Subject: A printer that climbs the column it prints

Hello,

Our research group studies structures that grow in place. We need a filament printer that prints a plain square column and climbs it as it goes. We would build two a year for our own experiments. Students will rewrite the firmware and change parts, so the electronics must be a common type, within reach while the machine is on its column.

The column is 30 x 30 mm in PLA, printed from 1.75 mm filament at 200 °C. We load-test the columns afterwards, so the faces must have no teeth or holes; light marks are fine. We want columns at least 800 mm tall. The nozzle should cover 40 x 40 mm, so that it can also park off the work. The machine may pause to move itself up, but for no more than 90 seconds at a time, and the pause must not leave a step of more than 0.2 mm in the column.

It starts on a bench shelf, standing by itself. There it may take up 700 x 400 mm and be 720 mm high, not counting the leads and filament that trail to it. One person carries it, so it should weigh no more than 8 kg with everything it stands on.

The room is a dry indoor laboratory. Power comes from our bench supplies, 12 V and 96 W, and commands come over USB. Prints run for many hours. If the power fails, the machine must stay where it is on the column. If the heater's switch fails closed, the heater must still go off.

We can spend about 900 euros on parts and materials for each machine. Please tell us what you would build, and where you expect trouble.

Kind regards

## Design

**What the column has to carry**

1. **Design load.** I allow 6 kg for the climbing part, or 59 N, leaving 2 kg of the limit for stand and starter column. Whatever grips the column must hold all of it, for as long as the print runs.

**Climbing on smooth plastic**

2. **Two clamps that take turns.** Driven wheels would need 59 / 0.3 = 197 N of pressure on bare PLA throughout the print, and any slip would become a layer error. A rack needs teeth in the column, which the brief forbids. So a central carriage grips while a screw lifts the frame. Then the lower clamp grips, the central one opens, and the same screw draws it up.

3. **A 90 mm step.** The pause is 90 mm at 2 mm/s, plus four clamp moves of 5 mm at 1.7 mm/s: 45 + 12 = 57 s. A 200 mm step would make the machine about 110 mm taller, some 750 mm, which is over the limit.

4. **The grip.** Each clamp has two servos of 0.28 N m on Tr8 x 2 screws. At 30% efficiency one stalls at 2π x 0.28 x 0.3 / 0.002 = 264 N. Each is stopped by its current at 137 N, which squares the jaw and confirms the grip. The jaw's sprung wheels take about 48 N of the 274 N. Two strips of abrasive tape, at an assumed friction of 0.6, then hold 226 x 0.6, or about 135 N. Bare plastic at 0.3 would hold 68 N, too close to 59 N.

5. **A small drop at the change of grip.** The robot hangs on two bushes at opposite corners of a jaw, bored 6.03 mm for 6 mm shafts. One is round; the other is slotted sideways. The other two corners have 0.4 mm of play, so print errors don't bind the jaw.

**Keeping the machine upright**

6. **A frame with a carriage at each end.** The lift screw stands 56 mm behind the column's axis. The frame weighs about 51 N, balanced over the column, so it tips with 51 x 56 = 2,860 N mm. Rollers 25 mm apart in a single carriage would take 114 N. Carriages 263 mm apart bring that to 11 N. With the jaw open, its wheel springs still press with about 20 N.

7. **Three 8 mm shafts.** Two stand 40 mm apart, and the third 47 mm behind them, so the central carriage is guided in both directions.

8. **Rollers.** Each core has six 608 bearings on three faces. The side pairs are 30.2 mm apart, leaving 0.1 mm a side. Sprung wheels press on the fourth face.

9. **Balance.** Feeder, boards and lift motor sit behind the column. Four 8 mm rods, 455 mm long, carry a 0.51 kg steel slug in front. With the slug at 195 mm, rods and slug give about 2.3 N m. The same moment left unbalanced would lean the finished column, 1,130 mm of solid PLA above the post at 3,000 MPa, by about 7.3 mm. The weight slides about 330 mm for trimming. The long arm keeps it light, and the shelf has room for it.

**Lifting, and staying up without power**

10. **Screw and thrust bearings.** A belt would need a brake. Tr8 x 2 has a lead angle of 5.2° and locks itself above a friction of 0.09. The geared NEMA 17 gives about 800 N, far above 59 N. The price is 1,600 N at stall, which the stops must take. Two thrust bearings, rated 4.9 kN, take the screw's thrust, so in normal running the gearbox's shaft carries torque only. At the lower stop, a clip and a cross pin on each shaft share the 1,600 N; the rear shaft's printed socket, with 1,600 x 26 / 47 = 885 N, is still to be tested.

**Moving the nozzle round a 30 mm square**

11. **Racks on a 45 x 45 mm stage.** A belt would add idlers and a tensioner to a base only 103 mm long. A 24-tooth pinion of module 1 sits directly on each motor: 0.17 N m / 0.012 m = 14 N. The moving parts are under 0.9 kg and need 0.9 N at 1 m/s². Each rack slides 0.4 mm either way to set its mesh. One Y rail guides; the other runs in slotted bushes and only carries.

12. **Remote feeder.** Kept off the nozzle, its motor doesn't load the stage. A 98:17 gear pair drives a 9 mm knurl. A 42 N spring on a 26:11 lever pinches the filament with about 100 N.

**What 900 euros and two machines a year allow**

13. **Printed bodies.** A 92 x 80 x 38 mm aluminium block weighs 0.76 kg before pockets, and there are three cores. Printed PETG saves mass, tooling and milling time, and the group can replace a part quickly. Holes for shafts and bushes are reamed. Stage carriages, hot end cap, feeder plate and feeder pinion are ABS, for the heat.

14. **Common electronics.** A Mega 2560 with a RAMPS shield stands open behind the lower core. A small board supplies the servos, measures their current, and carries the heater's fuse and a second cut-off transistor.

**Making it**
- Printed PETG or ABS: cores, plates, jaws, stage, feeder bodies and gears. Starter column: PLA, in two lengths joined by a spigot.
- Sawn: ground steel shafts, rods and rails; stainless slug; S235 tube for the welded stand.
- Turned: bronze bushes, feeder shaft, aluminium coupler. Racks are milled; the stage's bronze pinions are turned and hobbed.
- Bought: motors, servos, lead screws and nuts, bearings, hot end, fans, switches, controller, springs' wire and fasteners.

**Cables**
- One wrapped loom arches from the X carriage to the upper core. It has 235 mm between ties; the far corner of travel needs 200 mm.
- The central servos and the lift switch have free loops for the stroke. Supply and USB leads are tied, so their plugs don't carry their weight.

**Assembly and service**
1. Weld the stand and fit the starter column.
2. Fit rollers, lift drive, shafts and clamp to the lower core.
3. Lower the assembled central carriage onto the shafts, then fit the clips and the upper carriage.
4. Add stage, feeder and boards.
5. Lower the robot onto the column, shut a clamp, slide on the counterweight and balance it.
6. For service, two screws free each clamp screw's coupling from its horn.

**Check against the brief**
- Plain 30 x 30 mm column: met; the tape may mark it.
- Height of 800 mm: to be tested, for sway and lead length. Printing starts 482 mm up, so the top ends at 1,282 mm. The nearest tipping edge is 133 mm from the axis, so 66.7 x 133 / 1,282 = 7 N sideways at that height tips the stand. So the stand's long foot is drilled 15 mm from each end, and two 6 mm screws to suit the bench fix it there before every print. A push of 50 N at that height then pulls the far screw, 248 mm from the tipping edge, with (50 x 1,282 - 66.7 x 133) / 248 = 223 N.
- Standing by itself: met for setting up, when 66.7 x 133 / 482 = 18 N at the nozzle tips it. Prints need the screws, so the group must still say whether its shelf may be drilled.
- Nozzle area: met, 45 x 45 mm for 40 x 40 mm.
- Pause: met, 57 s of 90 s.
- Step under 0.2 mm: to be tested. The lift takes up its play before the lower jaw opens; what remains needs a measured correction. Sideways, the side rollers' play alone allows 30.2 - 30 = 0.2 mm, so those on one side must be sprung.
- Size: met as it starts, with the lift down, about 620 x 320 x 640 mm within 700 x 400 x 720 mm.
- Mass: not shown. 6.8 of the 8 kg is estimated with stand and column, but without the parts still to come.
- Supply: 12 V met; 96 W to be tested. The heater's 3.3 A, the motors' 3.5 A and about 1 A for two servos and the fans come to 7.8 A of the 8 A, so motor peaks must not coincide, with each other or with the servos.
- Filament of 1.75 mm at 200 °C, and commands over USB: met by the hot end and the Mega.
- Prints of many hours: to be tested. The shut jaw is tightened again at each layer, to make good the creep of its plastic.
- Holding without power: missed. The screws lock only above a friction of 0.09, so test them greased, and for creep in the plastic. Without power nothing tightens the jaw, and under 59 / 0.6 + 48 = 146 N the machine drops. Disc springs at the clamp nuts must keep up the pull; size them once the tape's friction, assumed here, has been measured on printed PLA.
- Heater switch failed closed: missed. The second cut-off relies on firmware, which students will rewrite, and the hot end has no thermal fuse. One must go on the heater block, in series with the heater; its rating has to be worked out.
- Electronics common and within reach: met for the controller and motor drivers; missed for the servo supply, which is within reach but a board of our own. Common 5 V, current-sensing, fuse and switch modules must replace it; their room has to be worked out.
- Cost: not costed. Printed bodies, hobby servos and standard boards serve it.

One weak spot I accept: no axis has an encoder. Others stay open. A step in the column can jam the side rollers while all are fixed. The servos' own bearings take the clamp screws' pull, 137 N each; unless their maker allows it, each coupling needs a thrust bearing. The only stop is the supply's switch; a stop button must be added within reach.

Worst, the gap between the clamps is open, so hands must stay out. A guard on the frame must enclose the central carriage's whole stroke, as the lift can press with 1,600 N; it counts toward the 6 kg. Its fastening, and a way out for the central carriage's moving leads, have to be worked out.

**Next**
1. Work out the disc springs, the thermal fuse, the common modules, the guard, the sprung side rollers, the servos' thrust and the stop button, and add them to the model that follows, which doesn't have them yet.
2. Hold its release until all of these are in.
3. Before release, weigh it again and price it against the 900 euros.

design.py (build123d, millimetres) builds the pieces and their assembly, and ends with product, the parts list, where each made piece names the folder of its shop programs. Part 1 of 4:

FILE: design.py
"""Koala 3D: a filament printer that prints a square column and climbs it.

z is the column's axis and the counterweight points to +x. The printer's Y axis runs along x, its X axis along y.
Pieces of a carriage are drawn about the column's axis, with z = 0 at that carriage's level.
"""
import math
from collections import defaultdict, namedtuple

from build123d import *


X, Y, Z = Vector(1, 0, 0), Vector(0, 1, 0), Vector(0, 0, 1)
NEAR, FAR = -1, 1
BOTH = (-1, 1)
BASE = (Align.CENTER, Align.CENTER, Align.MIN)
CUT = Mode.SUBTRACT
Bore = namedtuple("Bore", "mouth way d depth lead", defaults=[0])  # way points into the material; lead is the mouth's chamfer
Grub = namedtuple("Grub", "tip way wall")  # a set screw: where it bears, the way out, and the wall that it passes

# Levels above the floor
POST_TOP = 152
LOWER_LEVEL = 188
CENTRAL_LEVEL = 366
ROD_LEVEL = 448
UPPER_LEVEL = 451
STAGE_LEVEL = 480
COLUMN_TOP = 482

# Holes
LEAD_IN = 0.4
PRESS, KNURL_BAND = 0.08, 4  # pressed bushes are this much larger than their seats, and knurled behind the flange
BEARING_PRESS = 0.05
PUSH = 0.1  # a side, between prints that are pushed together
GLUE_GAP = 0.2
RUN = 0.05  # reamed bores over the ground shafts
M2_CLEAR, M3_CLEAR, M4_CLEAR = 2.4, 3.4, 4.5
M3_PILOT, M4_PILOT, ST29_PILOT = 2.5, 3.4, 2.3  # for screws that form their thread in a print
M3_INSERT, M3_INSERT_L, M6_INSERT = 4, 3, 7  # holes for heat-set inserts
HEAD_ROOM, SINK_D = 6.2, 6.72  # for M3 heads: ISO 4762 and ISO 10642
SHORT_GRUB, LONG_GRUB, BITE = 4, 6, 0.03  # set screws, and how far their cups sink into a shaft

# Stand and column
FOOT, FOOT_WALL, FOOT_R = 25, 1.5, 2.5
STAND_X, STAND_Y = 400, 320
BENCH_SCREW_IN, BENCH_SCREW_CLEAR, BENCH_HEAD_ROOM = 15, 6.5, 14  # from the long foot's ends; the heads bear on the tube's floor
COLUMN, POST_WALL, POST_R = 30, 2, 3
FACE = COLUMN / 2
CLIP_LEVEL, CLIP_W, CLIP_T, CLIP_TAIL, CLIP_WINDOW = 65, 9, 0.7, 25, (6, 4)
HANDOVERS, SEAM = (227, 312), 0.4
STARTER_TOP = HANDOVERS[1]  # the column is two lengths on a spigot, to fit the shop's printer
SOCKET_SQ, SPIGOT_L, POST_SPIGOT_L, HOLLOW_SQ = 20, 25, 30, 12
POST_PLAY, POST_SCREW_WAYS = 0.3, (-X, Y)  # two screws draw the spigot against the post's rear and far wall

# Cores and their column rollers (608)
CORE_REAR, CORE_SHOULDER, CORE_FRONT = -87, -68, 5
CORE_Y, CORE_Z, NOTCH = 40, 19, 20
ROLLER = (8, 22, 7)
ROLLER_R = FACE + ROLLER[1] / 2
ROLLER_Z, SIDE_ROLLER_X = 12.5, -6.5
SIDE_ROLLER_Y = ROLLER_R + 0.1  # room for a column that is printed too wide
POCKET_W, POCKET_PLAY, PAD_D, PAD_PLAY = 10, 0.5, 11, 0.1
SIDE_PIN_L, REAR_PIN_Y = 20, 12.5
REAR_PINS = {"Short rear pin": 26, "Rear pin": 28, "Long rear pin": 50}  # they reach to a bush, a shaft, the core's side
EAR_T, EAR_Z, EAR_FRONT = 3, 27, -22
PLATE_SCREWS = [(x, z) for x in (-63, -27) for z in (-23, 23)]

# Lift
SHAFT_D, SHAFT_L, SHAFT_FOOT = 8, 260, 8
SHAFTS = [(-30, -20), (-30, 20), (-77, 0)]
SHAFT_TOP = LOWER_LEVEL + SHAFT_FOOT + SHAFT_L - UPPER_LEVEL
SOCKET_D, SOCKET_NECK_D, LOWER_SOCKET_Z, LOWER_GRUB_Z = 19, 15, 42, 35
SPRING_PIN_D, SPRING_PIN_L, SPRING_PIN_WALL, SPRING_PIN_CHAMFER, SPRING_PIN_SLOT = 2.5, 16, 0.5, 0.5, 0.3  # ISO 8752
# A pin lies half in each lower socket and half in a groove of its shaft, and takes the pull of the lift's stop
SHAFT_PIN_Z, SHAFT_PIN_SIDES, SHAFT_PIN_GROOVE = 24, (1, -1, 1), SHAFT_D - SPRING_PIN_D
SHAFT_PIN_SEAT = tuple(SHAFT_PIN_Z - SHAFT_FOOT + s * (SPRING_PIN_D + RUN) / 2 for s in BOTH)
SCREW_X, SCREW_D, SCREW_ROOT, SCREW_LEAD, LIFT_SCREW_L = -56, 8, 5.5, 2, 270  # Tr8 x 2 to ISO 2904
NUT_FLANGE_D, NUT_FLANGE_T, NUT_D, NUT_TAIL, NUT_NOSE, NUT_CIRCLE = 22, 3.5, 10.2, 10, 1.5, 16
NUT_HOLES = [(a * NUT_CIRCLE / 2 * math.sqrt(0.5), b * NUT_CIRCLE / 2 * math.sqrt(0.5))
             for a, b in ((1, 1), (-1, -1), (1, -1), (-1, 1))]
NUT_DECK, NUT_SEAT_Z = 8, CORE_Z - NUT_FLANGE_T  # the lift nut's flange is sunk in the central core
GEARBOX_Z, GEARBOX_D, GEARBOX_L, GEARBOX_CIRCLE, GEARBOX_SHAFT_L, GEARBOX_FLAT = -35, 36, 27, 28, 20, 3.5
GEARBOX_HOLES = [(a * GEARBOX_CIRCLE / 2 * math.sqrt(0.5), b * GEARBOX_CIRCLE / 2 * math.sqrt(0.5)) for a in BOTH for b in BOTH]
# The screw is wound into the coupler, and that runs between two thrust bearings: the frame hangs on the upper one. A wave spring
# holds the lower one up with 22 N, against the central carriage's 8 N, so that the gearbox's shaft carries torque only.
# Heights are from the gearbox's face
THRUST, THRUST_WASHER_T, THRUST_SEAT = (8, 16, 5), 1.5, 1.3  # F8-16M
SHIM = (10, 16, 0.25)  # DIN 988, between the wave spring and the plastic
WAVE_D, WAVE_T, WAVE_HIGH, WAVES = (12.8, 15.6), 0.2, 0.9, 3  # 20 N at this height, 1.9 free
MOUNT_SINK, MOUNT_FLOOR, WAVE_GAP = 1.5, (2.25, 3.75), 0.8
LOWER_THRUST_Z = MOUNT_FLOOR[1] + SHIM[2] + WAVE_GAP
COUPLER_D, COUPLER_L, COUPLER_THREAD_L, COUPLER_GRUBS_Z = 19, 24, 12, (4, 18)
COUPLER_Z = LOWER_THRUST_Z + THRUST[2]
THRUST_TOP = COUPLER_Z + COUPLER_L + THRUST[2]
SCREWED_IN = COUPLER_THREAD_L + THRUST[2] + 1
LIFT_RANGE = [-2.7, 94]  # from the shafts' clips until the two clamps meet; each lies just past an end switch
CLIMB = 90
Bush = namedtuple("Bush", "bore seat length flange_d flange_t oversize", defaults=[PRESS])
LIFT_BUSH = Bush(SHAFT_D + RUN, 11, 2 * CORE_Z, 16, 1.5)
E_CLIP_GROOVE, E_CLIP_D, E_CLIP_T = 7, 14, 0.9  # DIN 6799
E_CLIP_Z = CENTRAL_LEVEL + CORE_Z + LIFT_BUSH.flange_t - LIFT_RANGE[0] - LOWER_LEVEL - SHAFT_FOOT  # above a shaft's foot
E_CLIP_SEAT = (E_CLIP_Z - 0.05, E_CLIP_Z + E_CLIP_T)

# Clamps
PLATE_OUT, PLATE_FRONT, PLATE_Z, PLATE_SINK = 52, 10, 42, 4
PLATE_POCKET_Z, PLATE_POCKET_FLOOR = 27, 45
LUG_Y, LUG_Z, LUG_SCREW_Y, LUG_SCREW_Z, LUG_SINK = 28, 14, 35.8, 7, 1.6
RAIL_D = 6
GUIDE_Y, GUIDE_Z, GUIDE_REAR, GUIDE_L, GUIDE_GRUBS_X = 46, 35, CORE_SHOULDER, 125, (-57, 0)
# The robot hangs on a close and a slotted bush at opposite corners of a jaw, and sinks by their play at a handover. The other two
# corners float, so that the prints' errors don't bind the jaw
BUSH = Bush(RAIL_D + 0.03, 9, 10.5, 12, 1.5)
LOOSE_BUSH = BUSH._replace(bore=RAIL_D + 0.4)
SERVO_X, SERVO_Y, SERVO_WALL_T, SERVO_WALL_OUT = -47, 59, 8, 70
SERVO_W, SERVO_CASE, SERVO_EARS, SERVO_HOLES, SERVO_EAR_T = 13.5, (-7, 21.5), (-14, 29), (-11, 25.5), 2
SERVO_BACK, SERVO_TOP, SPLINE_D, SPLINE_TOP, SERVO_SEAMS = 21, 8.5, 5.8, 13, (-18.5, -4)
SERVO_SINKS = (3, 0)  # the lower screw's head lies below the wall's face, out of the horn's way
HORN_D, HORN_T, HORN_TOP, HORN_SCREW_R = 20, 3, 14, 8
HORN_HOLES = [(0, s * HORN_SCREW_R) for s in BOTH]
COUPLING_D, COUPLING_T, COUPLING_BLOCK = 22, 4, (18, 11.5, 10)
CLAMP_SCREW_L = 65
JAW_EAR_X, JAW_EAR_Y, JAW_CORNER = (22, 30), (37, 69), 11
JAW_FRONT, JAW_Y, BEAM_FRONT, BEAM_Z, RIB_Z, RIB_Y, RIB_BLEND = 44, 38, 31, 18, 4.5, (29, 47), 1.5
CAGE_REAR, CAGE_Z, CAGE_WALL = (4, 10), 37, 3
JAW_OPENING = 5
GRIP, GRIP_Z, JAW_BACK = (0.8, 25, 7), 13.5, FACE + 0.4  # two strips of abrasive tape lie half sunk in the jaw's back
# Two screws in each side plate, as far above the clamp screw as below it, end the jaw's way in slots
STOP_D, STOP_L, STOP_X, STOP_Y, STOP_Z, STOP_HALF = 4, 12, 5, 48, 26, 5
STOP_TAIL, STOP_SPARE = -6, 2  # the slots run on past the shut position, so that the jaw always meets the column first
ROLLER_ROOM = 1  # between a jaw's tails and the side rollers

# Sprung wheels (625)
WHEEL = (5, 16, 5)
WHEEL_X = FACE + WHEEL[1] / 2
SUPPORT_T, HOUSING_Y, WINDOW_Y, WINDOW_Z, SLEEVE_REAR = 10, 7, 3.2, 8.5, -7
Support = namedtuple("Support", "pin_y half housing_z level axle_l")
JAW_SUPPORT = Support(28.5, 34.6, 11, 30, 35)
YOKE_SUPPORT = Support(22, 26.6, 10.3, 10.5, 28)
SLIDE_PIN_D, SLIDE_PIN_L = 3, 40
SPRING_D, SPRING_WIRE, SPRING_COILS, SPRING_FREE, SPRING_L = 6, 0.6, 6, 16.5, 8
SPRING_SEAT = WHEEL_X + SUPPORT_T / 2 + SPRING_L

# Upper carriage and counterweight
DECK_REAR, DECK_Z, BLOCK_REAR = -102, (6, 20), -42
UPPER_SOCKET_Z = [-31, -31, -11]
SOCKET_NECK_L = 8
LEVELLERS = [(-50, -24), (-50, 24), (-95, 0)]
FEEDER_LUGS_Y, FEEDER_LUG_REAR, FEEDER_BOLT = ((10, 15), (35, 40)), -118, (-108, 13)
TIE_LUG_REAR, TIE_LUG_T = -122, 5  # the loom and the trailing leads hang from this lug
TIE_HOLE = Vector(TIE_LUG_REAR + 5, -CORE_Y, sum(DECK_Z) / 2)
HOLDER_REAR, HOLDER_OUT, HOLDER_Z = -36, 54, 25
HOLDER_POCKET_X, HOLDER_POCKET_Z, HOLDER_FLOOR = -18.5, 12, 47
HOLDER_SCREWS = [(-32, -2), (-23, 7)]
LIP_Y, LIP_Z = 38, ROD_LEVEL - UPPER_LEVEL + CORE_Z  # lips above and below the core carry the rods' moment
LIP_ROOM = 0.5  # before the rebate's wall and the long rear pin, so that a holder seats on the core's side alone
ROD_D, ROD_L, ROD_Y, ROD_Z = 8, 455, 46, 19
YOKE_PIN_D, YOKE_PIN_Z, STUD_D, STUD_L, STUD_REAR = 4, 9.5, 5, 60, -17
YOKE_EAR_X, YOKE_REAR, YOKE_FRONT, YOKE_Y, YOKE_Z, YOKE_WALL = (21.5, 27.5), (6, 13.5), 46, 32, 17.5, 5
WEIGHT_X, WEIGHT_BLOCK, SLUG_D, SLUG_L, SLUG_GRUB_Y = 195, (36, 108, 52), 25, 130, -27

# XY stage; heights are from the base's underside, and the carriages are drawn about the nozzle
NOZZLE_X, NOZZLE_Y, TRAVEL = 3, -19.5, 45
STAGE_X, STAGE_Y, STAGE_T = (-106, -3), 57, 10
STAGE_BAY_X = -35  # the bay's edge stays clear of the hot block when that is parked at home
POST_T, POST_IN, POST_Z, POST_BLENDS = 9, 41, 34, (3, 1)
LEVELLER_POCKET, LEVELLER_FLOOR = (8.6, 7.4), 5  # keeps a bolt's head from turning
Y_RAIL_Y, Y_RAIL_Z, Y_RAIL_L = 48, 27, STAGE_X[1] - STAGE_X[0]
STAGE_BUSH = BUSH._replace(oversize=-0.05)  # smooth, and glued: a press would part the layers of the X carriage's thin slab
# The far Y rail only carries: its bushes are slotted, and a flat on the flange sets them level
BUSH_SLOT, BUSH_FLAT = 6.8, 5
CARRIAGE_Y, CARRIAGE_WALL_T, CARRIAGE_X, CARRIAGE_FLOOR, CARRIAGE_TOP = 55, 10, (-58, -14), (36, 41), 61
SLIDER_X, SLIDER_Z = (-72.5, -37.5), (18, 39)
X_RAILS_X, X_RAIL_Z, X_RAIL_L = (-38, -22), 54, 2 * CARRIAGE_Y
SLAB_Y, SLAB_Z, NECK_Y, MOTOR_PLATE_T, MOTOR_PLATE_Y = 18, (48, 60), 16, 4, 20
X_MOTOR_X, X_MOTOR_Z = -43, 80
TIE_EYE_D, TIE_EYE = 7, Vector(X_MOTOR_X, 0, X_MOTOR_Z + MOTOR_PLATE_Y + 1.5)  # holds the loom's end
Y_MOTOR = (-78, -20, 35)
MODULE, PINION_TEETH, PINION_W, PINION_HUB_D, PINION_HUB_L = 1, 24, 6, 14, 6
BACKLASH = 0.04  # off the pinion's teeth alone
PINION_R = MODULE * PINION_TEETH / 2
RACK_TEETH, RACK_T, RACK_BACK, RACK_TAB_W, RACK_TAB_END, RACK_HOLE = 22, 8, 8.5, 15, 20, 14.5
RACK_FILLET = 2.5  # left by the end mill
RACK_WALL, RACK_SET = 9, 0.4  # a rack is screwed on from behind through a slot, and slides so far each way to set its mesh
RACK_L = round(RACK_TEETH * math.pi * MODULE)
RACK_END_HOLE = Bore(Vector(RACK_L / 2, -5, RACK_T / 2), -X, 3, 5)
Y_RACK = Vector(-71, Y_MOTOR[1] - PINION_R, RACK_WALL)  # the pitch line's middle, on the rack's back face
X_RACK = Vector(-57, 4, X_MOTOR_Z - PINION_R)
CAP_T, CAP_GAP, CAP_SCREW_Y, CAP_SCREW_Z = 11, 0.15, 11.5, 54.5
GROOVE_D, COLLAR_D, GROOVE_Z = 12, 16, (50.3, 56.3)  # groove mount, 16 over 12 x 6
NOZZLE_Z, HEATER_Z, FINS_Z, FINS_D = COLUMN_TOP - STAGE_LEVEL + 0.2, (7.2, 18.7), (21, 46), 22
HEATER_AT, SENSOR_AT, CARTRIDGE_L = (7, 11.2), (-5.5, 11.2), 20
DUCT_X, HEAD_FAN_Z = (11.3, 14.5), 36
DUCT_BOSS_D, DUCT_BOSS_L, DUCT_BOSS_ROOM = 5.6, 3, 0.4  # behind the duct's plate, for the thread of the fan's screws
Fan = namedtuple("Fan", "side pitch bore hub")
HEAD_FAN, BOARD_FAN, FAN_T = Fan(30, 24, 27.6, 16), Fan(40, 32, 37.6, 20), 10

# Motors: NEMA 16 and 17 faces
Stepper = namedtuple("Stepper", "side length front rear corner shaft")
XY_MOTOR = Stepper(39, 32, 9, 10, 4, 24)
FEEDER_MOTOR = Stepper(42.3, 34, 8, 9, 4.5, 20)
LIFT_MOTOR = Stepper(42.3, 38, 8, 9, 4.5, 0)
MOTOR_HOLES = [(a * 15.5, b * 15.5) for a in BOTH for b in BOTH]
MOTOR_PILOT, MOTOR_SHAFT_D, MOTOR_FLAT, MOTOR_THREAD_L, ADAPTER_T, PLUG_H = 22, 5, 2, 4.5, 4, 9

# End switches, 20 x 10 with lever
SWITCH_T, SWITCH_PITCH, SWITCH_HINGE, SWITCH_LUG_T = 6.4, 9.5, (-8.6, 7.6), 5
SWITCH_PRESSED = 8.7  # the lever's tip above the holes at the end of travel
Z_SWITCH = (-46, 46.5)
Z_TRIGGER = (-39, -36.8, -24)
TOP_TRIGGER, TRIGGER_HEAD = (-43, 28.8, -24), 3  # under the central core; it ends the stroke before the clamps meet
TOP_SWITCH = (TOP_TRIGGER[0] - 7, TOP_TRIGGER[1] + SWITCH_T / 2,
              CENTRAL_LEVEL - LOWER_LEVEL - LIFT_RANGE[1] + TOP_TRIGGER[2] - TRIGGER_HEAD - SWITCH_PRESSED)
Y_SWITCH = (SLIDER_X[0] - TRAVEL / 2 - SWITCH_PRESSED, -48, 44.5)
X_SWITCH = (-41.8, -MOTOR_PLATE_Y - TRAVEL / 2 - SWITCH_PRESSED, 71.4)

# Feeder, drawn about its drive shaft at the housing's rear face
FEEDER = Vector(-146, 40, 435)
GEAR_MODULE, GEAR_TEETH, FEED_PINION_TEETH, GEAR_BACKLASH = 0.9, 98, 17, 0.12
FEED_MOTOR_Y = -GEAR_MODULE * (GEAR_TEETH + FEED_PINION_TEETH) / 2 - 0.2  # printed teeth need a little more than their pitch circles
GEAR_X, GEAR_W, GEAR_RIM_D, GEAR_HUB_D, GEAR_HUB_L, SPOKE_W = -23, 8, 66, 28, 15, 11
FEED_PINION_W, FEED_PINION_HUB_D, FEED_PINION_HUB_L = 9, 16, 6
FEED_L, FEED_Y, FEED_Z, FEED_WALL, FEED_ROOF = 26, (-27, 11), (-20, 21), 6, 16
FEED_PLATE_T, FEED_PLATE_SCREWS = 5, [(y, z) for y in (-23, 6.5) for z in (-15, 10)]
FEED_MOTOR_SCREWS = [(FEED_MOTOR_Y + y, z) for y, z in MOTOR_HOLES[:1] + MOTOR_HOLES[2:]]
BRACKET_T, BRACKET_SCREWS = 6, [(3, -19), (3, 3), (23, -9)]
FEED_SHAFT_X, KNURL_D, KNURL_W, FEED_COLLAR_D = (-28, FEED_L), 9, 8, 7  # knurl and collars
FILAMENT = (11.5, -5.25)
DRIVE_PIN_D, DRIVE_PIN_L = 2, 20  # through the shaft, shut in a slot of the gear's hub
IDLER, IDLER_Y = (4, 13, 5), -12.4  # 624
IDLER_AXLE_L, KNOCK_OUT_D = 12, 2.5  # the axle lies between a shoulder in the lever and the housing's rear wall
# 42 N on the lever, which pinch the filament with 100 N
FEED_SPRING_D, FEED_SPRING_WIRE, FEED_SPRING_COILS, FEED_SPRING_FREE, FEED_SPRING_L = 7, 1, 5, 14.5, 10
PIVOT, LEVER_Y, TENSION = (-13, 11), (-17.4, -8.4), (16.5, -15)
KEEPER = Vector(FEED_L, 0, 10.8)  # a washer under this screw keeps the front bearing in

# Controller, behind the lower core
PANEL_T, PANEL_Y, PANEL_Z, PANEL_SCREW_Y, SHELF_T = 4, (-24, 48), (-40, 29), 14, 6
MEGA = Vector(-96, -52, 14.3)  # the corner beside its supply socket, on its back
MEGA_SIZE, SHIELD_W, PCB_T, HEADER_H, SHIELD_Z = (101.6, 53.3), 60.5, 1.6, 8.5, 12.6
MEGA_HOLES = [(66.04, 7.62), (66.04, 35.56), (90.17, 50.8), (96.52, 2.54)]  # Mega 2560 hole pattern
MEGA_HEADERS = [(27, 2.54, 60, 2.5), (19, 50.8, 67, 2.5), (93.3, 29, 5, 45)]  # start, middle line, length, width
DRIVERS = [(42, 36), (62.5, 36), (83, 36), (42, 10)]
DRIVER_ROW, DRIVER_PINS = 6.35, (18.4, 0.7, 6)
PIN_INSET, CONTACT_GRIP = 0.9, 0.015
USB_NOSE = ((-6.3, 2.6), (34, 42), (3.2, 10.5))  # USB type B
SHIELD_TOP = SHIELD_Z + PCB_T
# keyed four-way and six-way plugs
SHIELD_PLUGS = {"x": (42, 22.5), "y": (62.5, 22.5), "z": (83, 22.5), "e": (42, -3.5), "ends": (82, -3.5), "sensor": (82, 12),
                "servos": (42, 50), "senses": (62.5, 50)}
PLUG_TOP = SHIELD_TOP + 14
POWER_AT, OUTPUTS_AT = (-9, 3, 23), (15, -6, 24)
BOARD_FAN_AT = (-122, -2)
SUPPLY = Vector(-96, 41, -67)  # the servos' supply and current shunts, and the heater's fuse and cut-off
SUPPLY_SIZE, SUPPLY_HOLES = (76, 52), [(a * 34, b * 22) for a in BOTH for b in BOTH]
SUPPLY_IN, SUPPLY_HEATER, TERMINAL_PITCH = (-32.5, -8), (-32.5, 8), 5.08
SUPPLY_SIGNALS, SUPPLY_SENSES = (33.5, -9.5), (33.5, 8)
SUPPLY_SERVOS = [(x, 11.5) for x in (-9.5, 1.5, 12.5, 23.5)]

# Set screws and reamed holes, in each piece's coordinates. The two pieces that a pair of shafts passes are reamed in one jig.
POST_HOLES = [Bore(way * FACE + Z * (POST_TOP - FOOT - POST_SPIGOT_L / 2), -way, M3_CLEAR, POST_WALL + 1) for way in POST_SCREW_WAYS]
SIDE_PIN_HOLES = [Bore(Vector(CORE_FRONT, s * SIDE_ROLLER_Y, t * ROLLER_Z), -X, ROLLER[0], SIDE_PIN_L, LEAD_IN) for s in BOTH
                  for t in BOTH]
REAR_PIN_HOLES = [Bore(Vector(-ROLLER_R, -REAR_PIN_Y, t * ROLLER_Z), Y, ROLLER[0], 2 * REAR_PIN_Y) for t in BOTH]
ROLLER_PIN_HOLES = SIDE_PIN_HOLES + REAR_PIN_HOLES
SOCKET_WAYS = [X, X, -X]
LOWER_GRUBS = [Grub(Vector(x, y, LOWER_GRUB_Z) + way * SHAFT_D / 2, way, (SOCKET_D - SHAFT_D) / 2)
               for (x, y), way in zip(SHAFTS, SOCKET_WAYS)]
UPPER_GRUBS = [Grub(Vector(x, y, z - SOCKET_NECK_L / 2) + way * SHAFT_D / 2, way, (SOCKET_NECK_D - SHAFT_D) / 2)
               for (x, y), z, way in zip(SHAFTS, UPPER_SOCKET_Z, SOCKET_WAYS)]
LOWER_SEATS = [Bore(Vector(x, y, LOWER_SOCKET_Z), -Z, SHAFT_D, LOWER_SOCKET_Z - SHAFT_FOOT, LEAD_IN) for x, y in SHAFTS]
SHAFT_PIN_HOLES = [Bore(Vector(x - SOCKET_D / 2, y + side * SHAFT_D / 2, SHAFT_PIN_Z), X, SPRING_PIN_D, SOCKET_D)
                   for (x, y), side in zip(SHAFTS, SHAFT_PIN_SIDES)]
CENTRAL_SEATS = [Bore(Vector(x, y, CORE_Z), -Z, LIFT_BUSH.seat, 2 * CORE_Z, LEAD_IN) for x, y in SHAFTS]
UPPER_SEATS = [Bore(Vector(x, y, z - SOCKET_NECK_L), Z, SHAFT_D, SHAFT_TOP - z + SOCKET_NECK_L, LEAD_IN)
               for (x, y), z in zip(SHAFTS, UPPER_SOCKET_Z)]
PLATE_SEATS = {s: [Bore(Vector(PLATE_FRONT, s * GUIDE_Y, t * GUIDE_Z), -X, RAIL_D, PLATE_FRONT - GUIDE_REAR, LEAD_IN) for t in BOTH]
               for s in BOTH}
PLATE_GRUBS = {s: [Grub(Vector(x, s * GUIDE_Y, t * (GUIDE_Z + RAIL_D / 2)), Z * t, PLATE_Z - GUIDE_Z - RAIL_D / 2) for t in BOTH
                   for x in GUIDE_GRUBS_X] for s in BOTH}
COUPLING_PIN_HOLE = Bore(Vector(COUPLING_BLOCK[0] / 2, 0, COUPLING_T + COUPLING_BLOCK[2] / 2), -X, SPRING_PIN_D, COUPLING_BLOCK[0])
JAW_SEATS = [Bore(Vector(JAW_EAR_X[0], s * GUIDE_Y, t * GUIDE_Z), X, BUSH.seat, JAW_EAR_X[1] - JAW_EAR_X[0], LEAD_IN) for s in BOTH
             for t in BOTH]
JAW_PIN_HOLES = [Bore(Vector(JAW_FRONT, s * JAW_SUPPORT.pin_y, t * JAW_SUPPORT.level), -X, SLIDE_PIN_D, SLIDE_PIN_L, 0.3) for t in BOTH
                 for s in BOTH]
YOKE_PIN_HOLES = [Bore(Vector(YOKE_FRONT, s * YOKE_SUPPORT.pin_y, t * YOKE_SUPPORT.level), -X, SLIDE_PIN_D, SLIDE_PIN_L, 0.3)
                  for t in BOTH for s in BOTH]
JAW_GRUBS = [Grub(Vector(x, s * JAW_SUPPORT.pin_y, t * (JAW_SUPPORT.level + SLIDE_PIN_D / 2)), Z * t,
                  CAGE_Z - JAW_SUPPORT.level - SLIDE_PIN_D / 2)
             for t in BOTH for s in BOTH for x in (sum(CAGE_REAR) / 2, (SPRING_SEAT + JAW_FRONT) / 2)]
YOKE_GRUBS = [Grub(Vector(x, s * YOKE_SUPPORT.pin_y, t * (YOKE_SUPPORT.level + SLIDE_PIN_D / 2)), Z * t,
                   YOKE_Z - YOKE_SUPPORT.level - SLIDE_PIN_D / 2)
              for t in BOTH for s in BOTH for x in (sum(YOKE_REAR) / 2, (SPRING_SEAT + YOKE_FRONT) / 2)]
SUPPORT_SEATS = {size: [Bore(Vector(0, 2 - size.pin_y, 0), Y, WHEEL[0], size.axle_l)]
                 + [Bore(Vector(SUPPORT_T / 2, s * size.pin_y, 0), -X, SLIDE_PIN_D + 0.2, SUPPORT_T / 2 - SLEEVE_REAR, 0.3)
                    for s in BOTH] for size in (JAW_SUPPORT, YOKE_SUPPORT)}
HOLDER_BARS = [(ROD_D, t * ROD_Z, HOLDER_REAR, (-27, -9)) for t in BOTH]  # diameter, height, rear end, set screws
HOLDER_BARS += [(d, z, STUD_REAR, (-13.5, -4.5)) for d, z in ((YOKE_PIN_D, -YOKE_PIN_Z), (YOKE_PIN_D, YOKE_PIN_Z), (STUD_D, 0))]
HOLDER_SEATS = [Bore(Vector(0, -ROD_Y, z), -X, d, -rear, LEAD_IN) for d, z, rear, _ in HOLDER_BARS]
HOLDER_GRUBS = [Grub(Vector(x, -ROD_Y - d / 2, z), -Y, HOLDER_OUT - ROD_Y - d / 2) for d, z, _, places in HOLDER_BARS for x in places]
SLUG_GRUB = Grub(Vector(SLUG_D / 2, SLUG_GRUB_Y, 0), X, (WEIGHT_BLOCK[0] - SLUG_D) / 2)
# lock the balance
WEIGHT_GRUBS = [Grub(Vector(0, ROD_Y + ROD_D / 2, t * ROD_Z), Y, WEIGHT_BLOCK[1] / 2 - ROD_Y - ROD_D / 2) for t in BOTH]
WEIGHT_SEATS = [Bore(Vector(-WEIGHT_BLOCK[0] / 2, s * ROD_Y, t * ROD_Z), X, ROD_D + 0.1, WEIGHT_BLOCK[0], LEAD_IN) for s in BOTH
                for t in BOTH]
POSTS_X = (STAGE_X[0] + POST_T / 2, STAGE_X[1] - POST_T / 2)
STAGE_SEATS = [Bore(Vector(x + POST_T / 2, s * Y_RAIL_Y, Y_RAIL_Z), -X, RAIL_D, POST_T, LEAD_IN) for s in BOTH for x in POSTS_X]
STAGE_GRUBS = [Grub(Vector(x, s * (Y_RAIL_Y + RAIL_D / 2), Y_RAIL_Z), Y * s, STAGE_Y - Y_RAIL_Y - RAIL_D / 2) for s in BOTH
               for x in POSTS_X]
Y_BUSH_SEATS = [Bore(Vector(x, s * Y_RAIL_Y, Y_RAIL_Z), way, BUSH.seat, (SLIDER_X[1] - SLIDER_X[0]) / 2, LEAD_IN)
                for x, way in zip(SLIDER_X, (X, -X)) for s in BOTH]
X_RAIL_SEATS = [Bore(Vector(x, s * CARRIAGE_Y, X_RAIL_Z), Y * -s, RAIL_D, CARRIAGE_WALL_T, LEAD_IN) for s in BOTH for x in X_RAILS_X]
X_RAIL_GRUBS = [Grub(Vector(x, s * (CARRIAGE_Y - CARRIAGE_WALL_T / 2), X_RAIL_Z + RAIL_D / 2), Z, CARRIAGE_TOP - X_RAIL_Z - RAIL_D / 2)
                for s in BOTH for x in X_RAILS_X]
X_BUSH_SEATS = [Bore(Vector(x, s * SLAB_Y, X_RAIL_Z), Y * -s, BUSH.seat, SLAB_Y, LEAD_IN) for s in BOTH for x in X_RAILS_X]
FEED_SEATS = [Bore(Vector(x, 0, 0), way, WHEEL[1] - BEARING_PRESS, WHEEL[2], LEAD_IN) for x, way in ((0, X), (FEED_L, -X))]
FEED_SEATS += [Bore(Vector(0, *PIVOT), X, SLIDE_PIN_D, FEED_L - 2, 0.3)]
LEVER_X = (FEED_WALL + 0.3, FEED_L - FEED_WALL - 0.3)
LEVER_SEATS = [Bore(Vector(LEVER_X[0], IDLER_Y, 0), X, IDLER[0], IDLER_AXLE_L, 0.3),
               Bore(Vector(LEVER_X[1], *PIVOT), -X, SLIDE_PIN_D + 0.1, LEVER_X[1] - LEVER_X[0], 0.3)]
GEAR_SEAT = Bore(Vector(0, 0, GEAR_HUB_L), -Z, MOTOR_SHAFT_D + RUN, GEAR_HUB_L, LEAD_IN)
DRIVE_PIN_Z = GEAR_HUB_L - DRIVE_PIN_D / 2 - 0.2
DRIVE_PIN_HOLE = Bore(Vector(0, MOTOR_SHAFT_D / 2, GEAR_X + DRIVE_PIN_Z), -Y, DRIVE_PIN_D, MOTOR_SHAFT_D)
GEAR_GRUB = Grub(Vector(MOTOR_FLAT, 0, (GEAR_W + GEAR_HUB_L) / 2), X, GEAR_HUB_D / 2 - MOTOR_FLAT)
FAN_PILOTS = [Bore(Vector(*BOARD_FAN_AT, PANEL_Z[1]) + Vector(a, b) * BOARD_FAN.pitch / 2, -Z, ST29_PILOT, SHELF_T) for a in BOTH
              for b in BOTH]
FEED_FLAT = (GEAR_X + GEAR_GRUB.tip.Z - 3, GEAR_X + GEAR_GRUB.tip.Z + 3)
FEED_PINION_GRUB = Grub(Vector(MOTOR_FLAT, 0, FEED_PINION_W + FEED_PINION_HUB_L / 2), X, FEED_PINION_HUB_D / 2 - MOTOR_FLAT)


# Features

def facing(at, way, side=None):
    """A place whose z points along way, and whose x along side."""
    return Plane(origin=Vector(at), z_dir=way, x_dir=side).location


def block(x, y, z, mode=Mode.ADD):
    """A box between two values of x, of y and of z; a single value stands for plus and minus that much."""
    spans = [sorted(span) if isinstance(span, tuple) else (-span, span) for span in (x, y, z)]
    with Locations(tuple(low for low, _ in spans)):
        Box(*(high - low for low, high in spans), align=Align.MIN, mode=mode)


def boss(starts, way, d, length, mode=Mode.ADD):
    with Locations(*[facing(start, way) for start in starts]):
        Cylinder(d / 2, length, align=BASE, mode=mode)


def bore(holes):
    sizes = defaultdict(list)
    for hole in holes:
        sizes[hole.d, hole.depth, hole.lead].append(facing(hole.mouth, hole.way))
    for (d, depth, lead), places in sizes.items():
        with Locations(*places):
            Cylinder(d / 2, depth, align=BASE, mode=CUT)
            if lead:
                Cone(d / 2 + lead, d / 2, lead, align=BASE, mode=CUT)


def slot(mouth, way, along, length, width, depth):
    """A hole with round ends."""
    with BuildSketch(mode=Mode.PRIVATE) as outline:
        SlotOverall(length, width)
    extrude(facing(mouth, way, along) * outline.sketch, depth, dir=way, mode=CUT)


def grub_holes(grubs):
    """A long set screw starts in a countersink and forms its own thread; a wall too thin for that takes an insert and a short one."""
    holes = []
    for tip, way, wall in grubs:
        sizes = [(M3_PILOT, wall + 1, LEAD_IN)] if wall > SHORT_GRUB else [(M3_INSERT, M3_INSERT_L), (M3_CLEAR, wall + 1)]
        holes += [Bore(tip + way * wall, -way, *size) for size in sizes]
    return holes


def countersunk(mouth, way, depth):
    """Seat of an ISO 10642 M3 head."""
    return Bore(Vector(mouth), way, M3_CLEAR, depth, (SINK_D - M3_CLEAR) / 2)


def gear_outline(module, teeth, backlash):
    pressure = math.radians(20)
    pitch = module * teeth / 2
    base, tip, root = pitch * math.cos(pressure), pitch + module, pitch - 1.25 * module
    start = max(base, root)

    def point(tooth, r, flank):
        roll = math.acos(min(base / r, 1))
        half = (math.pi * module / 2 - backlash) / (2 * pitch) + math.tan(pressure) - pressure - math.tan(roll) + roll
        angle = 2 * math.pi * tooth / teeth + flank * half
        return Vector(r * math.cos(angle), r * math.sin(angle))

    edges = []
    for k in range(teeth):
        edges += [Edge.make_three_point_arc(*(point(k, r, flank) for r in (start, (start + tip) / 2, tip))) for flank in BOTH]
        edges += [Edge.make_line(point(k, tip, -1), point(k, tip, 1)), Edge.make_line(point(k, root, 1), point(k + 1, root, -1))]
        if start > root:
            edges += [Edge.make_line(point(k, root, flank), point(k, start, flank)) for flank in BOTH]
    return Face(Wire(edges))


# Stand and starter column

def square_tube(side, wall, corner, length):
    with BuildPart() as tube:
        with BuildSketch():
            RectangleRounded(side, side, corner)
            RectangleRounded(side - 2 * wall, side - 2 * wall, corner - wall, mode=CUT)
        extrude(amount=length)
    return tube.part


def make_long_foot():
    """Its y points up. A screw at each end holds it to the bench."""
    with BuildPart() as foot:
        add(square_tube(FOOT, FOOT_WALL, FOOT_R, STAND_X))
        bore([Bore(Vector(0, FOOT / 2, z), -Y, d, depth) for z in (BENCH_SCREW_IN, STAND_X - BENCH_SCREW_IN)
              for d, depth in ((BENCH_SCREW_CLEAR, FOOT), (BENCH_HEAD_ROOM, FOOT / 2))])
    return foot.part


def make_short_foot():
    return square_tube(FOOT, FOOT_WALL, FOOT_R, (STAND_Y - FOOT) / 2)


def make_post():
    with BuildPart() as post:
        add(square_tube(COLUMN, POST_WALL, POST_R, POST_TOP - FOOT))
        bore(POST_HOLES)
    return post.part


def column_piece(length, spigot, spigot_l, socket, shift=(0, 0)):
    """A length of column on a spigot. Its top is a socket for the next, or the closed face on which printing starts."""
    with BuildPart() as column:
        block(FACE, FACE, (0, length))
        chamfer(column.edges().filter_by(Axis.Z), 0.5)
        with BuildSketch(), Locations(shift):
            RectangleRounded(spigot, spigot, 2)
        extrude(amount=-spigot_l)
        chamfer(column.faces().sort_by(Axis.Z)[0].edges(), 0.8)
        block(HOLLOW_SQ / 2, HOLLOW_SQ / 2, (-spigot_l, length - 4), CUT)
        if socket:
            with BuildSketch(Plane.XY.offset(length)):
                Rectangle(SOCKET_SQ, SOCKET_SQ)
            extrude(amount=-SPIGOT_L - 1, mode=CUT)
            with BuildSketch(Plane.XY.offset(length - SPIGOT_L - 1)):
                Rectangle(SOCKET_SQ, SOCKET_SQ)
            with BuildSketch(Plane.XY.offset(length - SPIGOT_L - 6)):
                Rectangle(HOLLOW_SQ, HOLLOW_SQ)
            loft(mode=CUT)
    return column.part


def make_lower_column():
    inside = FACE - POST_WALL
    with BuildPart() as column:
        add(column_piece(STARTER_TOP - POST_TOP, 2 * inside - POST_PLAY, POST_SPIGOT_L, True, (-POST_PLAY / 2, POST_PLAY / 2)))
        bore([Bore(way * inside - Z * POST_SPIGOT_L / 2, -way, ST29_PILOT, inside) for way in POST_SCREW_WAYS])
        with BuildSketch(Plane.XY.offset(HANDOVERS[0] - POST_TOP)):
            Rectangle(COLUMN, COLUMN)
            RectangleRounded(COLUMN - SEAM, COLUMN - SEAM, 1.5, mode=CUT)
        extrude(amount=SEAM, mode=CUT)
    return column.part


def make_upper_column():
    return column_piece(COLUMN_TOP - STARTER_TOP, SOCKET_SQ - GLUE_GAP, SPIGOT_L, False)


# Cores

def roller_pockets(top):
    """The notch for the column, and six pockets whose pads touch only the bearings' inner rings."""
    reach, web = SIDE_ROLLER_Y + ROLLER[1] / 2 + POCKET_PLAY, ROLLER_Z - ROLLER[1] / 2 - POCKET_PLAY
    block((-NOTCH, CORE_FRONT), NOTCH, (-CORE_Z, top), CUT)
    for heights in ((web, top), (-web, -CORE_Z)):
        block((SIDE_ROLLER_X - POCKET_W / 2, SIDE_ROLLER_X + POCKET_W / 2), reach, heights, CUT)
        block((-reach, -NOTCH), POCKET_W / 2, heights, CUT)
    pad = (POCKET_W - ROLLER[2]) / 2 - PAD_PLAY
    for end in BOTH:
        boss([(SIDE_ROLLER_X + end * POCKET_W / 2, s * SIDE_ROLLER_Y, t * ROLLER_Z) for s in BOTH for t in BOTH], X * -end, PAD_D, pad)
        boss([(-ROLLER_R, end * POCKET_W / 2, t * ROLLER_Z) for t in BOTH], Y * -end, PAD_D, pad)
    bore(ROLLER_PIN_HOLES)
    # the rear pins go in from the near side, through eight-sided holes that print lying down
    way_in = Plane.XZ.offset(CORE_Y) * Face(Wire.make_polygon([(X * (ROLLER[0] / 2 + 0.55)).rotate(Axis.Z, 45 * k + 22.5)
                                                               for k in range(8)]))
    for t in BOTH:
        extrude(Pos(-ROLLER_R, 0, t * ROLLER_Z) * way_in, CORE_Y - REAR_PIN_Y, dir=Y, mode=CUT)


def clamp_core():
    """What the lower and the central core share: the body, and the ears and holes for the side plates."""
    with BuildPart() as core:
        with BuildSketch():
            tail = CORE_Y + CORE_REAR - CORE_SHOULDER
            Polygon((CORE_REAR, -tail), (CORE_SHOULDER, -CORE_Y), (CORE_FRONT, -CORE_Y), (CORE_FRONT, CORE_Y), (CORE_SHOULDER, CORE_Y),
                    (CORE_REAR, tail), align=None)
        extrude(amount=CORE_Z, both=True)
        for s in BOTH:
            block((CORE_SHOULDER, EAR_FRONT), (s * CORE_Y, s * (CORE_Y - EAR_T)), EAR_Z)
        roller_pockets(CORE_Z)
        bore([Bore(Vector(x, s * CORE_Y, z), Y * -s, M3_CLEAR, EAR_T) for s in BOTH for x, z in PLATE_SCREWS])
        bore([Bore(Vector(CORE_FRONT, s * LUG_SCREW_Y, t * LUG_SCREW_Z), -X, ST29_PILOT, CORE_FRONT - SIDE_ROLLER_X) for s in BOTH
              for t in BOTH])
    return core.part


def make_lower_core():
    with BuildPart() as core:
        add(clamp_core())
        boss([(x, y, CORE_Z) for x, y in SHAFTS], Z, SOCKET_D, LOWER_SOCKET_Z - CORE_Z)
        bore([Bore(Vector(SCREW_X, 0, -CORE_Z), Z, GEARBOX_D + 0.3, MOUNT_SINK, LEAD_IN),
              Bore(Vector(SCREW_X, 0, CORE_Z), -Z, SCREW_D + 2, 2 * CORE_Z),
              Bore(Vector(SCREW_X, 0, GEARBOX_Z), Z, MOTOR_PILOT + 0.2, THRUST_TOP - THRUST_SEAT),
              Bore(Vector(SCREW_X, 0, GEARBOX_Z + THRUST_TOP - THRUST_SEAT), Z, THRUST[1] + 2 * PUSH, THRUST_SEAT, LEAD_IN)])
        bore([Bore(Vector(SCREW_X + x, y, CORE_Z), -Z, M3_CLEAR, 2 * CORE_Z) for x, y in GEARBOX_HOLES])
        bore([Bore(Vector(CORE_REAR, s * PANEL_SCREW_Y, 0), X, ST29_PILOT, 11) for s in BOTH])
        x, y, z = TOP_SWITCH
        block((x - 8.5, x + 8.5), (y, y + SWITCH_LUG_T), (CORE_Z, z + 4))
        bore([Bore(Vector(x + t * SWITCH_PITCH / 2, y, z), Y, M2_CLEAR, SWITCH_LUG_T) for t in BOTH])
        bore(LOWER_SEATS + SHAFT_PIN_HOLES + grub_holes(LOWER_GRUBS))
    return core.part


def make_motor_mount():
    high, rim = MOUNT_SINK - CORE_Z - GEARBOX_Z, LOWER_THRUST_Z + THRUST_SEAT
    with BuildPart() as mount:
        Cylinder(GEARBOX_D / 2, high, align=BASE)
        chamfer(mount.edges().filter_by(GeomType.CIRCLE), LEAD_IN)
        bore([Bore(Vector(), Z, MOTOR_PILOT + 0.2, MOUNT_FLOOR[0], LEAD_IN), Bore(Vector(), Z, SCREW_D + 1, high),
              Bore(Z * high, -Z, MOTOR_PILOT + 0.2, high - rim, LEAD_IN),
              Bore(Z * rim, -Z, THRUST[1] + 2 * PUSH, rim - MOUNT_FLOOR[1], LEAD_IN)])
        bore([Bore(Vector(x, y, 0), Z, M3_CLEAR, high) for x, y in GEARBOX_HOLES])
        # way for the set screw on the gearbox's shaft, and for its key
        bore([Bore(Vector(GEARBOX_D / 2, 0, COUPLER_Z + COUPLER_GRUBS_Z[0]), -X, M4_CLEAR, GEARBOX_D / 2)])
    return mount.part


def make_central_core():
    with BuildPart() as core:
        add(clamp_core())
        seat = Vector(SCREW_X, 0, NUT_SEAT_Z)
        bore([Bore(seat, Z, NUT_FLANGE_D + 0.4, NUT_FLANGE_T), Bore(seat, -Z, NUT_D + 0.2, NUT_DECK, LEAD_IN),
              Bore(seat - Z * NUT_DECK, -Z, NUT_FLANGE_D + 1, 2 * CORE_Z)])
        bore([Bore(seat + Vector(x, y), -Z, M3_CLEAR, NUT_DECK) for x, y in NUT_HOLES])
        bore(CENTRAL_SEATS + [Bore(Vector(*TOP_TRIGGER[:2], -CORE_Z), Z, M3_PILOT, 11)])
    return core.part


def make_upper_core():
    with BuildPart() as core:
        block((BLOCK_REAR, CORE_FRONT), CORE_Y, (-CORE_Z, DECK_Z[1]))
        block((DECK_REAR, BLOCK_REAR), CORE_Y, DECK_Z)
        for span in FEEDER_LUGS_Y:
            block((FEEDER_LUG_REAR, DECK_REAR), span, DECK_Z)
        block((TIE_LUG_REAR, DECK_REAR), (-CORE_Y, TIE_LUG_T - CORE_Y), DECK_Z)
        for (x, y), z in zip(SHAFTS, UPPER_SOCKET_Z):
            boss([(x, y, z)], Z, SOCKET_D, DECK_Z[0] - z)
            boss([(x, y, z)], -Z, SOCKET_NECK_D, SOCKET_NECK_L)
        for s in BOTH:  # rebates for the rod holders' upper lips
            block((HOLDER_REAR - 2 * PUSH, 2 * PUSH), (s * (LIP_Y - LIP_ROOM), s * CORE_Y),
                  (ROD_LEVEL - UPPER_LEVEL + LIP_Z, DECK_Z[1]), CUT)
        roller_pockets(DECK_Z[1])
        bore([Bore(Vector(x, y, DECK_Z[0]), Z, M4_CLEAR, DECK_Z[1] - DECK_Z[0]) for x, y in LEVELLERS])
        bore([Bore(Vector(FEEDER_BOLT[0], CORE_Y, FEEDER_BOLT[1]), -Y, M4_CLEAR, CORE_Y), Bore(TIE_HOLE, Y, M3_CLEAR, TIE_LUG_T)])
        bore([Bore(Vector(x, s * CORE_Y, ROD_LEVEL - UPPER_LEVEL - s * z), Y * -s, M3_PILOT, 14.5) for s in BOTH
              for x, z in HOLDER_SCREWS])
        bore([Bore(Vector(*Z_TRIGGER[:2], -CORE_Z), Z, M3_PILOT, 11)])
        bore(UPPER_SEATS + grub_holes(UPPER_GRUBS))
    return core.part


# Clamps

def side_plate(s, switch_lug=False):
    with BuildPart() as plate:
        block((CORE_SHOULDER, PLATE_FRONT), (s * CORE_Y, s * PLATE_OUT), PLATE_Z)
        chamfer(plate.edges().filter_by(Axis.X).group_by(Axis.Y)[0 if s == NEAR else -1], 0.8)
        block((EAR_FRONT, PLATE_FRONT), (s * PLATE_POCKET_FLOOR, s * PLATE_OUT), PLATE_POCKET_Z, CUT)
        block((SERVO_X + SERVO_WALL_T, EAR_FRONT), (s * (SERVO_Y - COUPLING_D / 2 - 1.5), s * PLATE_OUT), COUPLING_D / 2 + 2, CUT)
        # wall and window for the servo
        wall = (SERVO_X, SERVO_X + SERVO_WALL_T)
        block(wall, (s * PLATE_OUT, s * SERVO_WALL_OUT), (SERVO_EARS[0] - 1, SERVO_EARS[1]))
        fillet(plate.edges().filter_by(Axis.X).sort_by_distance((sum(wall) / 2, s * PLATE_OUT, SERVO_EARS[1]))[0], 2)
        block(wall, (s * PLATE_OUT, s * (2 * SERVO_Y - PLATE_OUT)), (SERVO_CASE[0] - 0.25, SERVO_CASE[1] + 0.25), CUT)
        block((wall[1] - SERVO_SINKS[0], wall[1]), (s * (SERVO_Y - HEAD_ROOM / 2), s * (SERVO_Y + HEAD_ROOM / 2)),
              (SERVO_EARS[0] - 1, SERVO_CASE[0]), CUT)
        bore([Bore(Vector(SERVO_X, s * SERVO_Y, z), X, M3_CLEAR, SERVO_WALL_T) for z in SERVO_HOLES])
        # lug that hooks over the core's arm, and keeps its roller pins in
        block((CORE_FRONT, PLATE_FRONT), (s * LUG_Y, s * CORE_Y), LUG_Z)
        bore([Bore(Vector(PLATE_FRONT, s * LUG_SCREW_Y, t * LUG_SCREW_Z), -X, d, depth) for t in BOTH
              for d, depth in ((M3_CLEAR, PLATE_FRONT - CORE_FRONT), (HEAD_ROOM, LUG_SINK))])
        bore([Bore(Vector(x, s * PLATE_OUT, z), Y * -s, d, depth) for x, z in PLATE_SCREWS
              for d, depth in ((M3_CLEAR, PLATE_OUT - CORE_Y), (HEAD_ROOM, PLATE_SINK))])
        # bosses for the stop screws
        for t in BOTH:
            block((2 * STOP_X - PLATE_FRONT, PLATE_FRONT), (s * PLATE_POCKET_FLOOR, s * STOP_Y),
                  (t * PLATE_POCKET_Z, t * (STOP_Z - STOP_HALF)))
        bore([Bore(Vector(STOP_X, s * PLATE_OUT, t * STOP_Z), Y * -s, d, PLATE_OUT - floor) for t in BOTH
              for d, floor in ((M4_CLEAR, STOP_Y), (M4_PILOT, CORE_Y))])
        if switch_lug:
            block((Z_SWITCH[0] - 8.5, Z_SWITCH[0] + 8.5), (s * CORE_Y, s * (CORE_Y + SWITCH_LUG_T)), (PLATE_Z, Z_SWITCH[1] + 4))
            bore([Bore(Vector(Z_SWITCH[0] + t * SWITCH_PITCH / 2, s * CORE_Y, Z_SWITCH[1]), Y * s, M2_CLEAR, SWITCH_LUG_T)
                  for t in BOTH])
        bore(PLATE_SEATS[s] + grub_holes(PLATE_GRUBS[s]))
    return plate.part


def make_near_side_plate():
    return side_plate(NEAR)


def make_switch_side_plate():
    return side_plate(NEAR, switch_lug=True)


def make_far_side_plate():
    return side_plate(FAR)

def make_coupling():
    long, wide, high = COUPLING_BLOCK
    with BuildPart() as coupling:
        Cylinder(COUPLING_D / 2, COUPLING_T, align=BASE)
        with BuildSketch(Plane.XY.offset(COUPLING_T)) as hub:
            Rectangle(long, wide)
            chamfer(hub.vertices(), 1.5)
        extrude(amount=high)
        bore([Bore(Vector(0, 0, COUPLING_T + high), -Z, SCREW_D + 0.1, high, LEAD_IN), Bore(Vector(), Z, 5.6, COUPLING_T)])
        bore([Bore(Vector(x, y, 0), Z, M2_CLEAR, COUPLING_T) for x, y in HORN_HOLES] + [COUPLING_PIN_HOLE])
    return coupling.part


def make_jaw():
    (rear, front), (inner, outer) = JAW_EAR_X, JAW_EAR_Y
    with BuildPart() as jaw:
        with BuildSketch(Plane.YZ.offset(rear)) as ears:
            with Locations((-(inner + outer) / 2, 0), ((inner + outer) / 2, 0)):
                Rectangle(outer - inner, 2 * PLATE_Z)
            chamfer([corner for corner in ears.vertices() if abs(corner.X) > outer - 1], JAW_CORNER)
        extrude(amount=front - rear)
        # the beam's back grips the column, above and below a relief
        block((JAW_BACK, BEAM_FRONT), JAW_Y, BEAM_Z)
        block((FACE, FACE + 2), JAW_Y, BEAM_Z / 2, CUT)
        with Locations(*[(FACE + GRIP[0] / 2, 0, t * GRIP_Z) for t in BOTH]):
            Box(GRIP[0], GRIP[1] + 2 * PUSH, GRIP[2] + PUSH, mode=CUT)
        with BuildSketch():
            Polygon((front, -RIB_Y[1]), (JAW_FRONT, -RIB_Y[0]), (JAW_FRONT, RIB_Y[0]), (front, RIB_Y[1]), align=None)
        extrude(amount=RIB_Z, both=True)
        roots = jaw.edges().filter_by(Axis.Y).filter_by_position(Axis.X, BEAM_FRONT - 0.1, BEAM_FRONT + 0.1)
        fillet(roots.filter_by_position(Axis.Z, -RIB_Z - 0.1, RIB_Z + 0.1), RIB_BLEND)
        # a cage at each end of the two wheel supports
        for s in BOTH:
            for t in BOTH:
                inside = s * (JAW_SUPPORT.pin_y - 6.5)
                block((JAW_BACK, JAW_FRONT), (inside, s * JAW_Y), (t * (BEAM_Z - 2), t * (BEAM_Z + 3)))
                block((CAGE_REAR[0], JAW_FRONT), (s * (JAW_Y - CAGE_WALL), s * JAW_Y), (t * (BEAM_Z + 3), t * CAGE_Z))
                for ends in (CAGE_REAR, (SPRING_SEAT, JAW_FRONT)):
                    block(ends, (inside, s * JAW_Y), (t * (BEAM_Z + 3), t * CAGE_Z))
                # a slotted tail runs back from the ear to the stop screw
                tail = (t * (STOP_Z - STOP_HALF), t * (STOP_Z + STOP_HALF))
                block((STOP_TAIL, rear), (s * (JAW_Y - CAGE_WALL), s * (CORE_Y - 0.4)), tail)
                block((STOP_TAIL, CAGE_REAR[0]), (s * (JAW_Y - CAGE_WALL - 2), s * JAW_Y), tail)
                boss([(STOP_TAIL, s * SIDE_ROLLER_Y, t * ROLLER_Z)], X, ROLLER[1] + 2 * ROLLER_ROOM, CAGE_REAR[0] - STOP_TAIL, CUT)
                run = (STOP_X - STOP_D / 2 - JAW_OPENING, STOP_X + STOP_D / 2 + STOP_SPARE)
                block(run, (s * (STOP_Y - STOP_L - 0.5), s * CORE_Y), (t * STOP_Z - M4_CLEAR / 2, t * STOP_Z + M4_CLEAR / 2), CUT)
        corners = jaw.edges().filter_by(Axis.Z).filter_by_position(Axis.X, front - 0.1, front + 0.1)
        fillet(corners.filter_by(lambda edge: abs(abs(edge.center().Y) - JAW_Y) < 0.1), 0.8)
        bore([Bore(Vector(front, s * SERVO_Y, 0), -X, NUT_D + 0.2, front - rear, LEAD_IN) for s in BOTH])
        bore([Bore(Vector(front, s * SERVO_Y + y, z), -X, M3_CLEAR, front - rear) for s in BOTH for y, z in NUT_HOLES])
        bore(JAW_SEATS + JAW_PIN_HOLES + grub_holes(JAW_GRUBS))
    return jaw.part


def wheel_support(size):
    """A bar that slides on two pins, drawn about the axle of the wheel in its middle."""
    half = SUPPORT_T / 2
    with BuildPart() as support:
        block(half, size.half, half)
        block(half, HOUSING_Y, size.housing_z)
        roots = support.edges().filter_by(Axis.X).filter_by_position(Axis.Y, -HOUSING_Y - 1, HOUSING_Y + 1)
        fillet(roots.filter_by_position(Axis.Z, -half - 1, half + 1), 3)
        for s in BOTH:
            block((SLEEVE_REAR, -half), (s * (2 * size.pin_y - size.half), s * size.half), half)
        block(half, WINDOW_Y, WINDOW_Z, CUT)
        for s in BOTH:
            boss([(0, s * WINDOW_Y, 0)], Y * -s, 8, WINDOW_Y - WHEEL[2] / 2 - PAD_PLAY)
        # the axle goes in from the near end, and the near slide pin then keeps it in
        bore(SUPPORT_SEATS[size] + [Bore(SUPPORT_SEATS[size][0].mouth, -Y, WHEEL[0] + 0.3, SUPPORT_T)])
    return support.part


def make_jaw_support():
    return wheel_support(JAW_SUPPORT)


def make_yoke_support():
    return wheel_support(YOKE_SUPPORT)


def coil_spring(d, wire, length):
    with BuildPart() as spring:
        Cylinder(d / 2, length, align=BASE)
        Cylinder(d / 2 - wire, length, align=BASE, mode=CUT)
    return spring.part


def make_spring():
    return coil_spring(SPRING_D, SPRING_WIRE, SPRING_L)


def make_feeder_spring():
    return coil_spring(FEED_SPRING_D, FEED_SPRING_WIRE, FEED_SPRING_L)


# Turned pieces

def round_bar(d, length, edge=0.5):
    with BuildPart() as bar:
        Cylinder(d / 2, length, align=BASE)
        chamfer(bar.edges().filter_by(GeomType.CIRCLE), edge)
    return bar.part


def make_lift_shaft():
    with BuildPart() as shaft:
        add(round_bar(SHAFT_D, SHAFT_L))
        for floor, (low, high) in ((E_CLIP_GROOVE, E_CLIP_SEAT), (SHAFT_PIN_GROOVE, SHAFT_PIN_SEAT)):
            with BuildSketch(Plane.XY.offset(low)):
                Circle(SHAFT_D)
                Circle(floor / 2, mode=CUT)
            extrude(amount=high - low, mode=CUT)
    return shaft.part


def make_weight_rod():
    return round_bar(ROD_D, ROD_L)


def make_guide_shaft():
    return round_bar(RAIL_D, GUIDE_L)


def make_y_rail():
    return round_bar(RAIL_D, Y_RAIL_L)


def make_x_rail():
    return round_bar(RAIL_D, X_RAIL_L)


def make_slug():
    return round_bar(SLUG_D, SLUG_L)


def flanged_bush(size):
    """The flange lies below z = 0."""
    with BuildPart() as bush:
        Cylinder((size.seat + size.oversize) / 2, size.length, align=BASE)
        chamfer(bush.edges().sort_by(Axis.Z)[-1], LEAD_IN)
        boss([(0, 0, 0)], -Z, size.flange_d, size.flange_t)
        bore([Bore(Vector(0, 0, size.length), -Z, size.bore, size.length + size.flange_t, 0.3),
              Bore(Vector(0, 0, -size.flange_t), Z, size.bore, 1, 0.3)])
    return bush.part


def make_bush():
    return flanged_bush(BUSH)


def make_loose_bush():
    return flanged_bush(LOOSE_BUSH)


def make_stage_bush():
    return flanged_bush(STAGE_BUSH)


def make_slotted_bush():
    """The slot and the flat lie along x."""
    size = BUSH
    with BuildPart() as bush:
        add(flanged_bush(size))
        slot(Z * -size.flange_t, Z, X, BUSH_SLOT, size.bore, size.length + size.flange_t)
        block(size.flange_d, (BUSH_FLAT, size.flange_d), (-size.flange_t, 0), CUT)
    return bush.part


def make_lift_bush():
    return flanged_bush(LIFT_BUSH)


def make_coupler():
    """Reamed for the gearbox's shaft below, tapped Tr8 x 2 above."""
    with BuildPart() as coupler:
        add(round_bar(COUPLER_D, COUPLER_L))
        bore([Bore(Vector(0, 0, z), way, SCREW_D, COUPLER_L / 2, 0.3) for z, way in ((0, Z), (COUPLER_L, -Z))])
        bore([Bore(Vector(COUPLER_D / 2, 0, z), -X, 4, COUPLER_D / 2) for z in COUPLER_GRUBS_Z])
    return coupler.part


# Upper roller unit and counterweight

def make_rod_holder():
    with BuildPart() as holder:
        block((HOLDER_REAR, 0), (-HOLDER_OUT, -CORE_Y), HOLDER_Z)
        for t in BOTH:
            block((HOLDER_REAR, 0), (-CORE_Y, -LIP_Y), (t * (LIP_Z + PUSH), t * HOLDER_Z))
        block((HOLDER_REAR, HOLDER_POCKET_X), (-HOLDER_OUT, -HOLDER_FLOOR), HOLDER_POCKET_Z, CUT)
        bore([Bore(Vector(x, -CORE_Y, z), -Y, M3_CLEAR, HOLDER_FLOOR - CORE_Y) for x, z in HOLDER_SCREWS])
        bore(HOLDER_SEATS + grub_holes(HOLDER_GRUBS))
    return holder.part


def make_yoke():
    with BuildPart() as yoke:
        block((YOKE_REAR[0], YOKE_FRONT), YOKE_Y, YOKE_Z)
        block(YOKE_EAR_X, CORE_Y, YOKE_Z)
        for s in BOTH:
            block(YOKE_EAR_X, (s * CORE_Y, s * HOLDER_OUT), HOLDER_Z)
        block((YOKE_REAR[1], SPRING_SEAT), YOKE_Y - YOKE_WALL, YOKE_Z, CUT)
        block(YOKE_REAR, FACE + 2, YOKE_Z, CUT)
        bore([Bore(Vector(YOKE_EAR_X[0], s * ROD_Y, z), X, d + 0.4, YOKE_EAR_X[1] - YOKE_EAR_X[0], 0.3) for s in BOTH
              for d, z, _, _ in HOLDER_BARS])
        bore(YOKE_PIN_HOLES + grub_holes(YOKE_GRUBS))
    return yoke.part
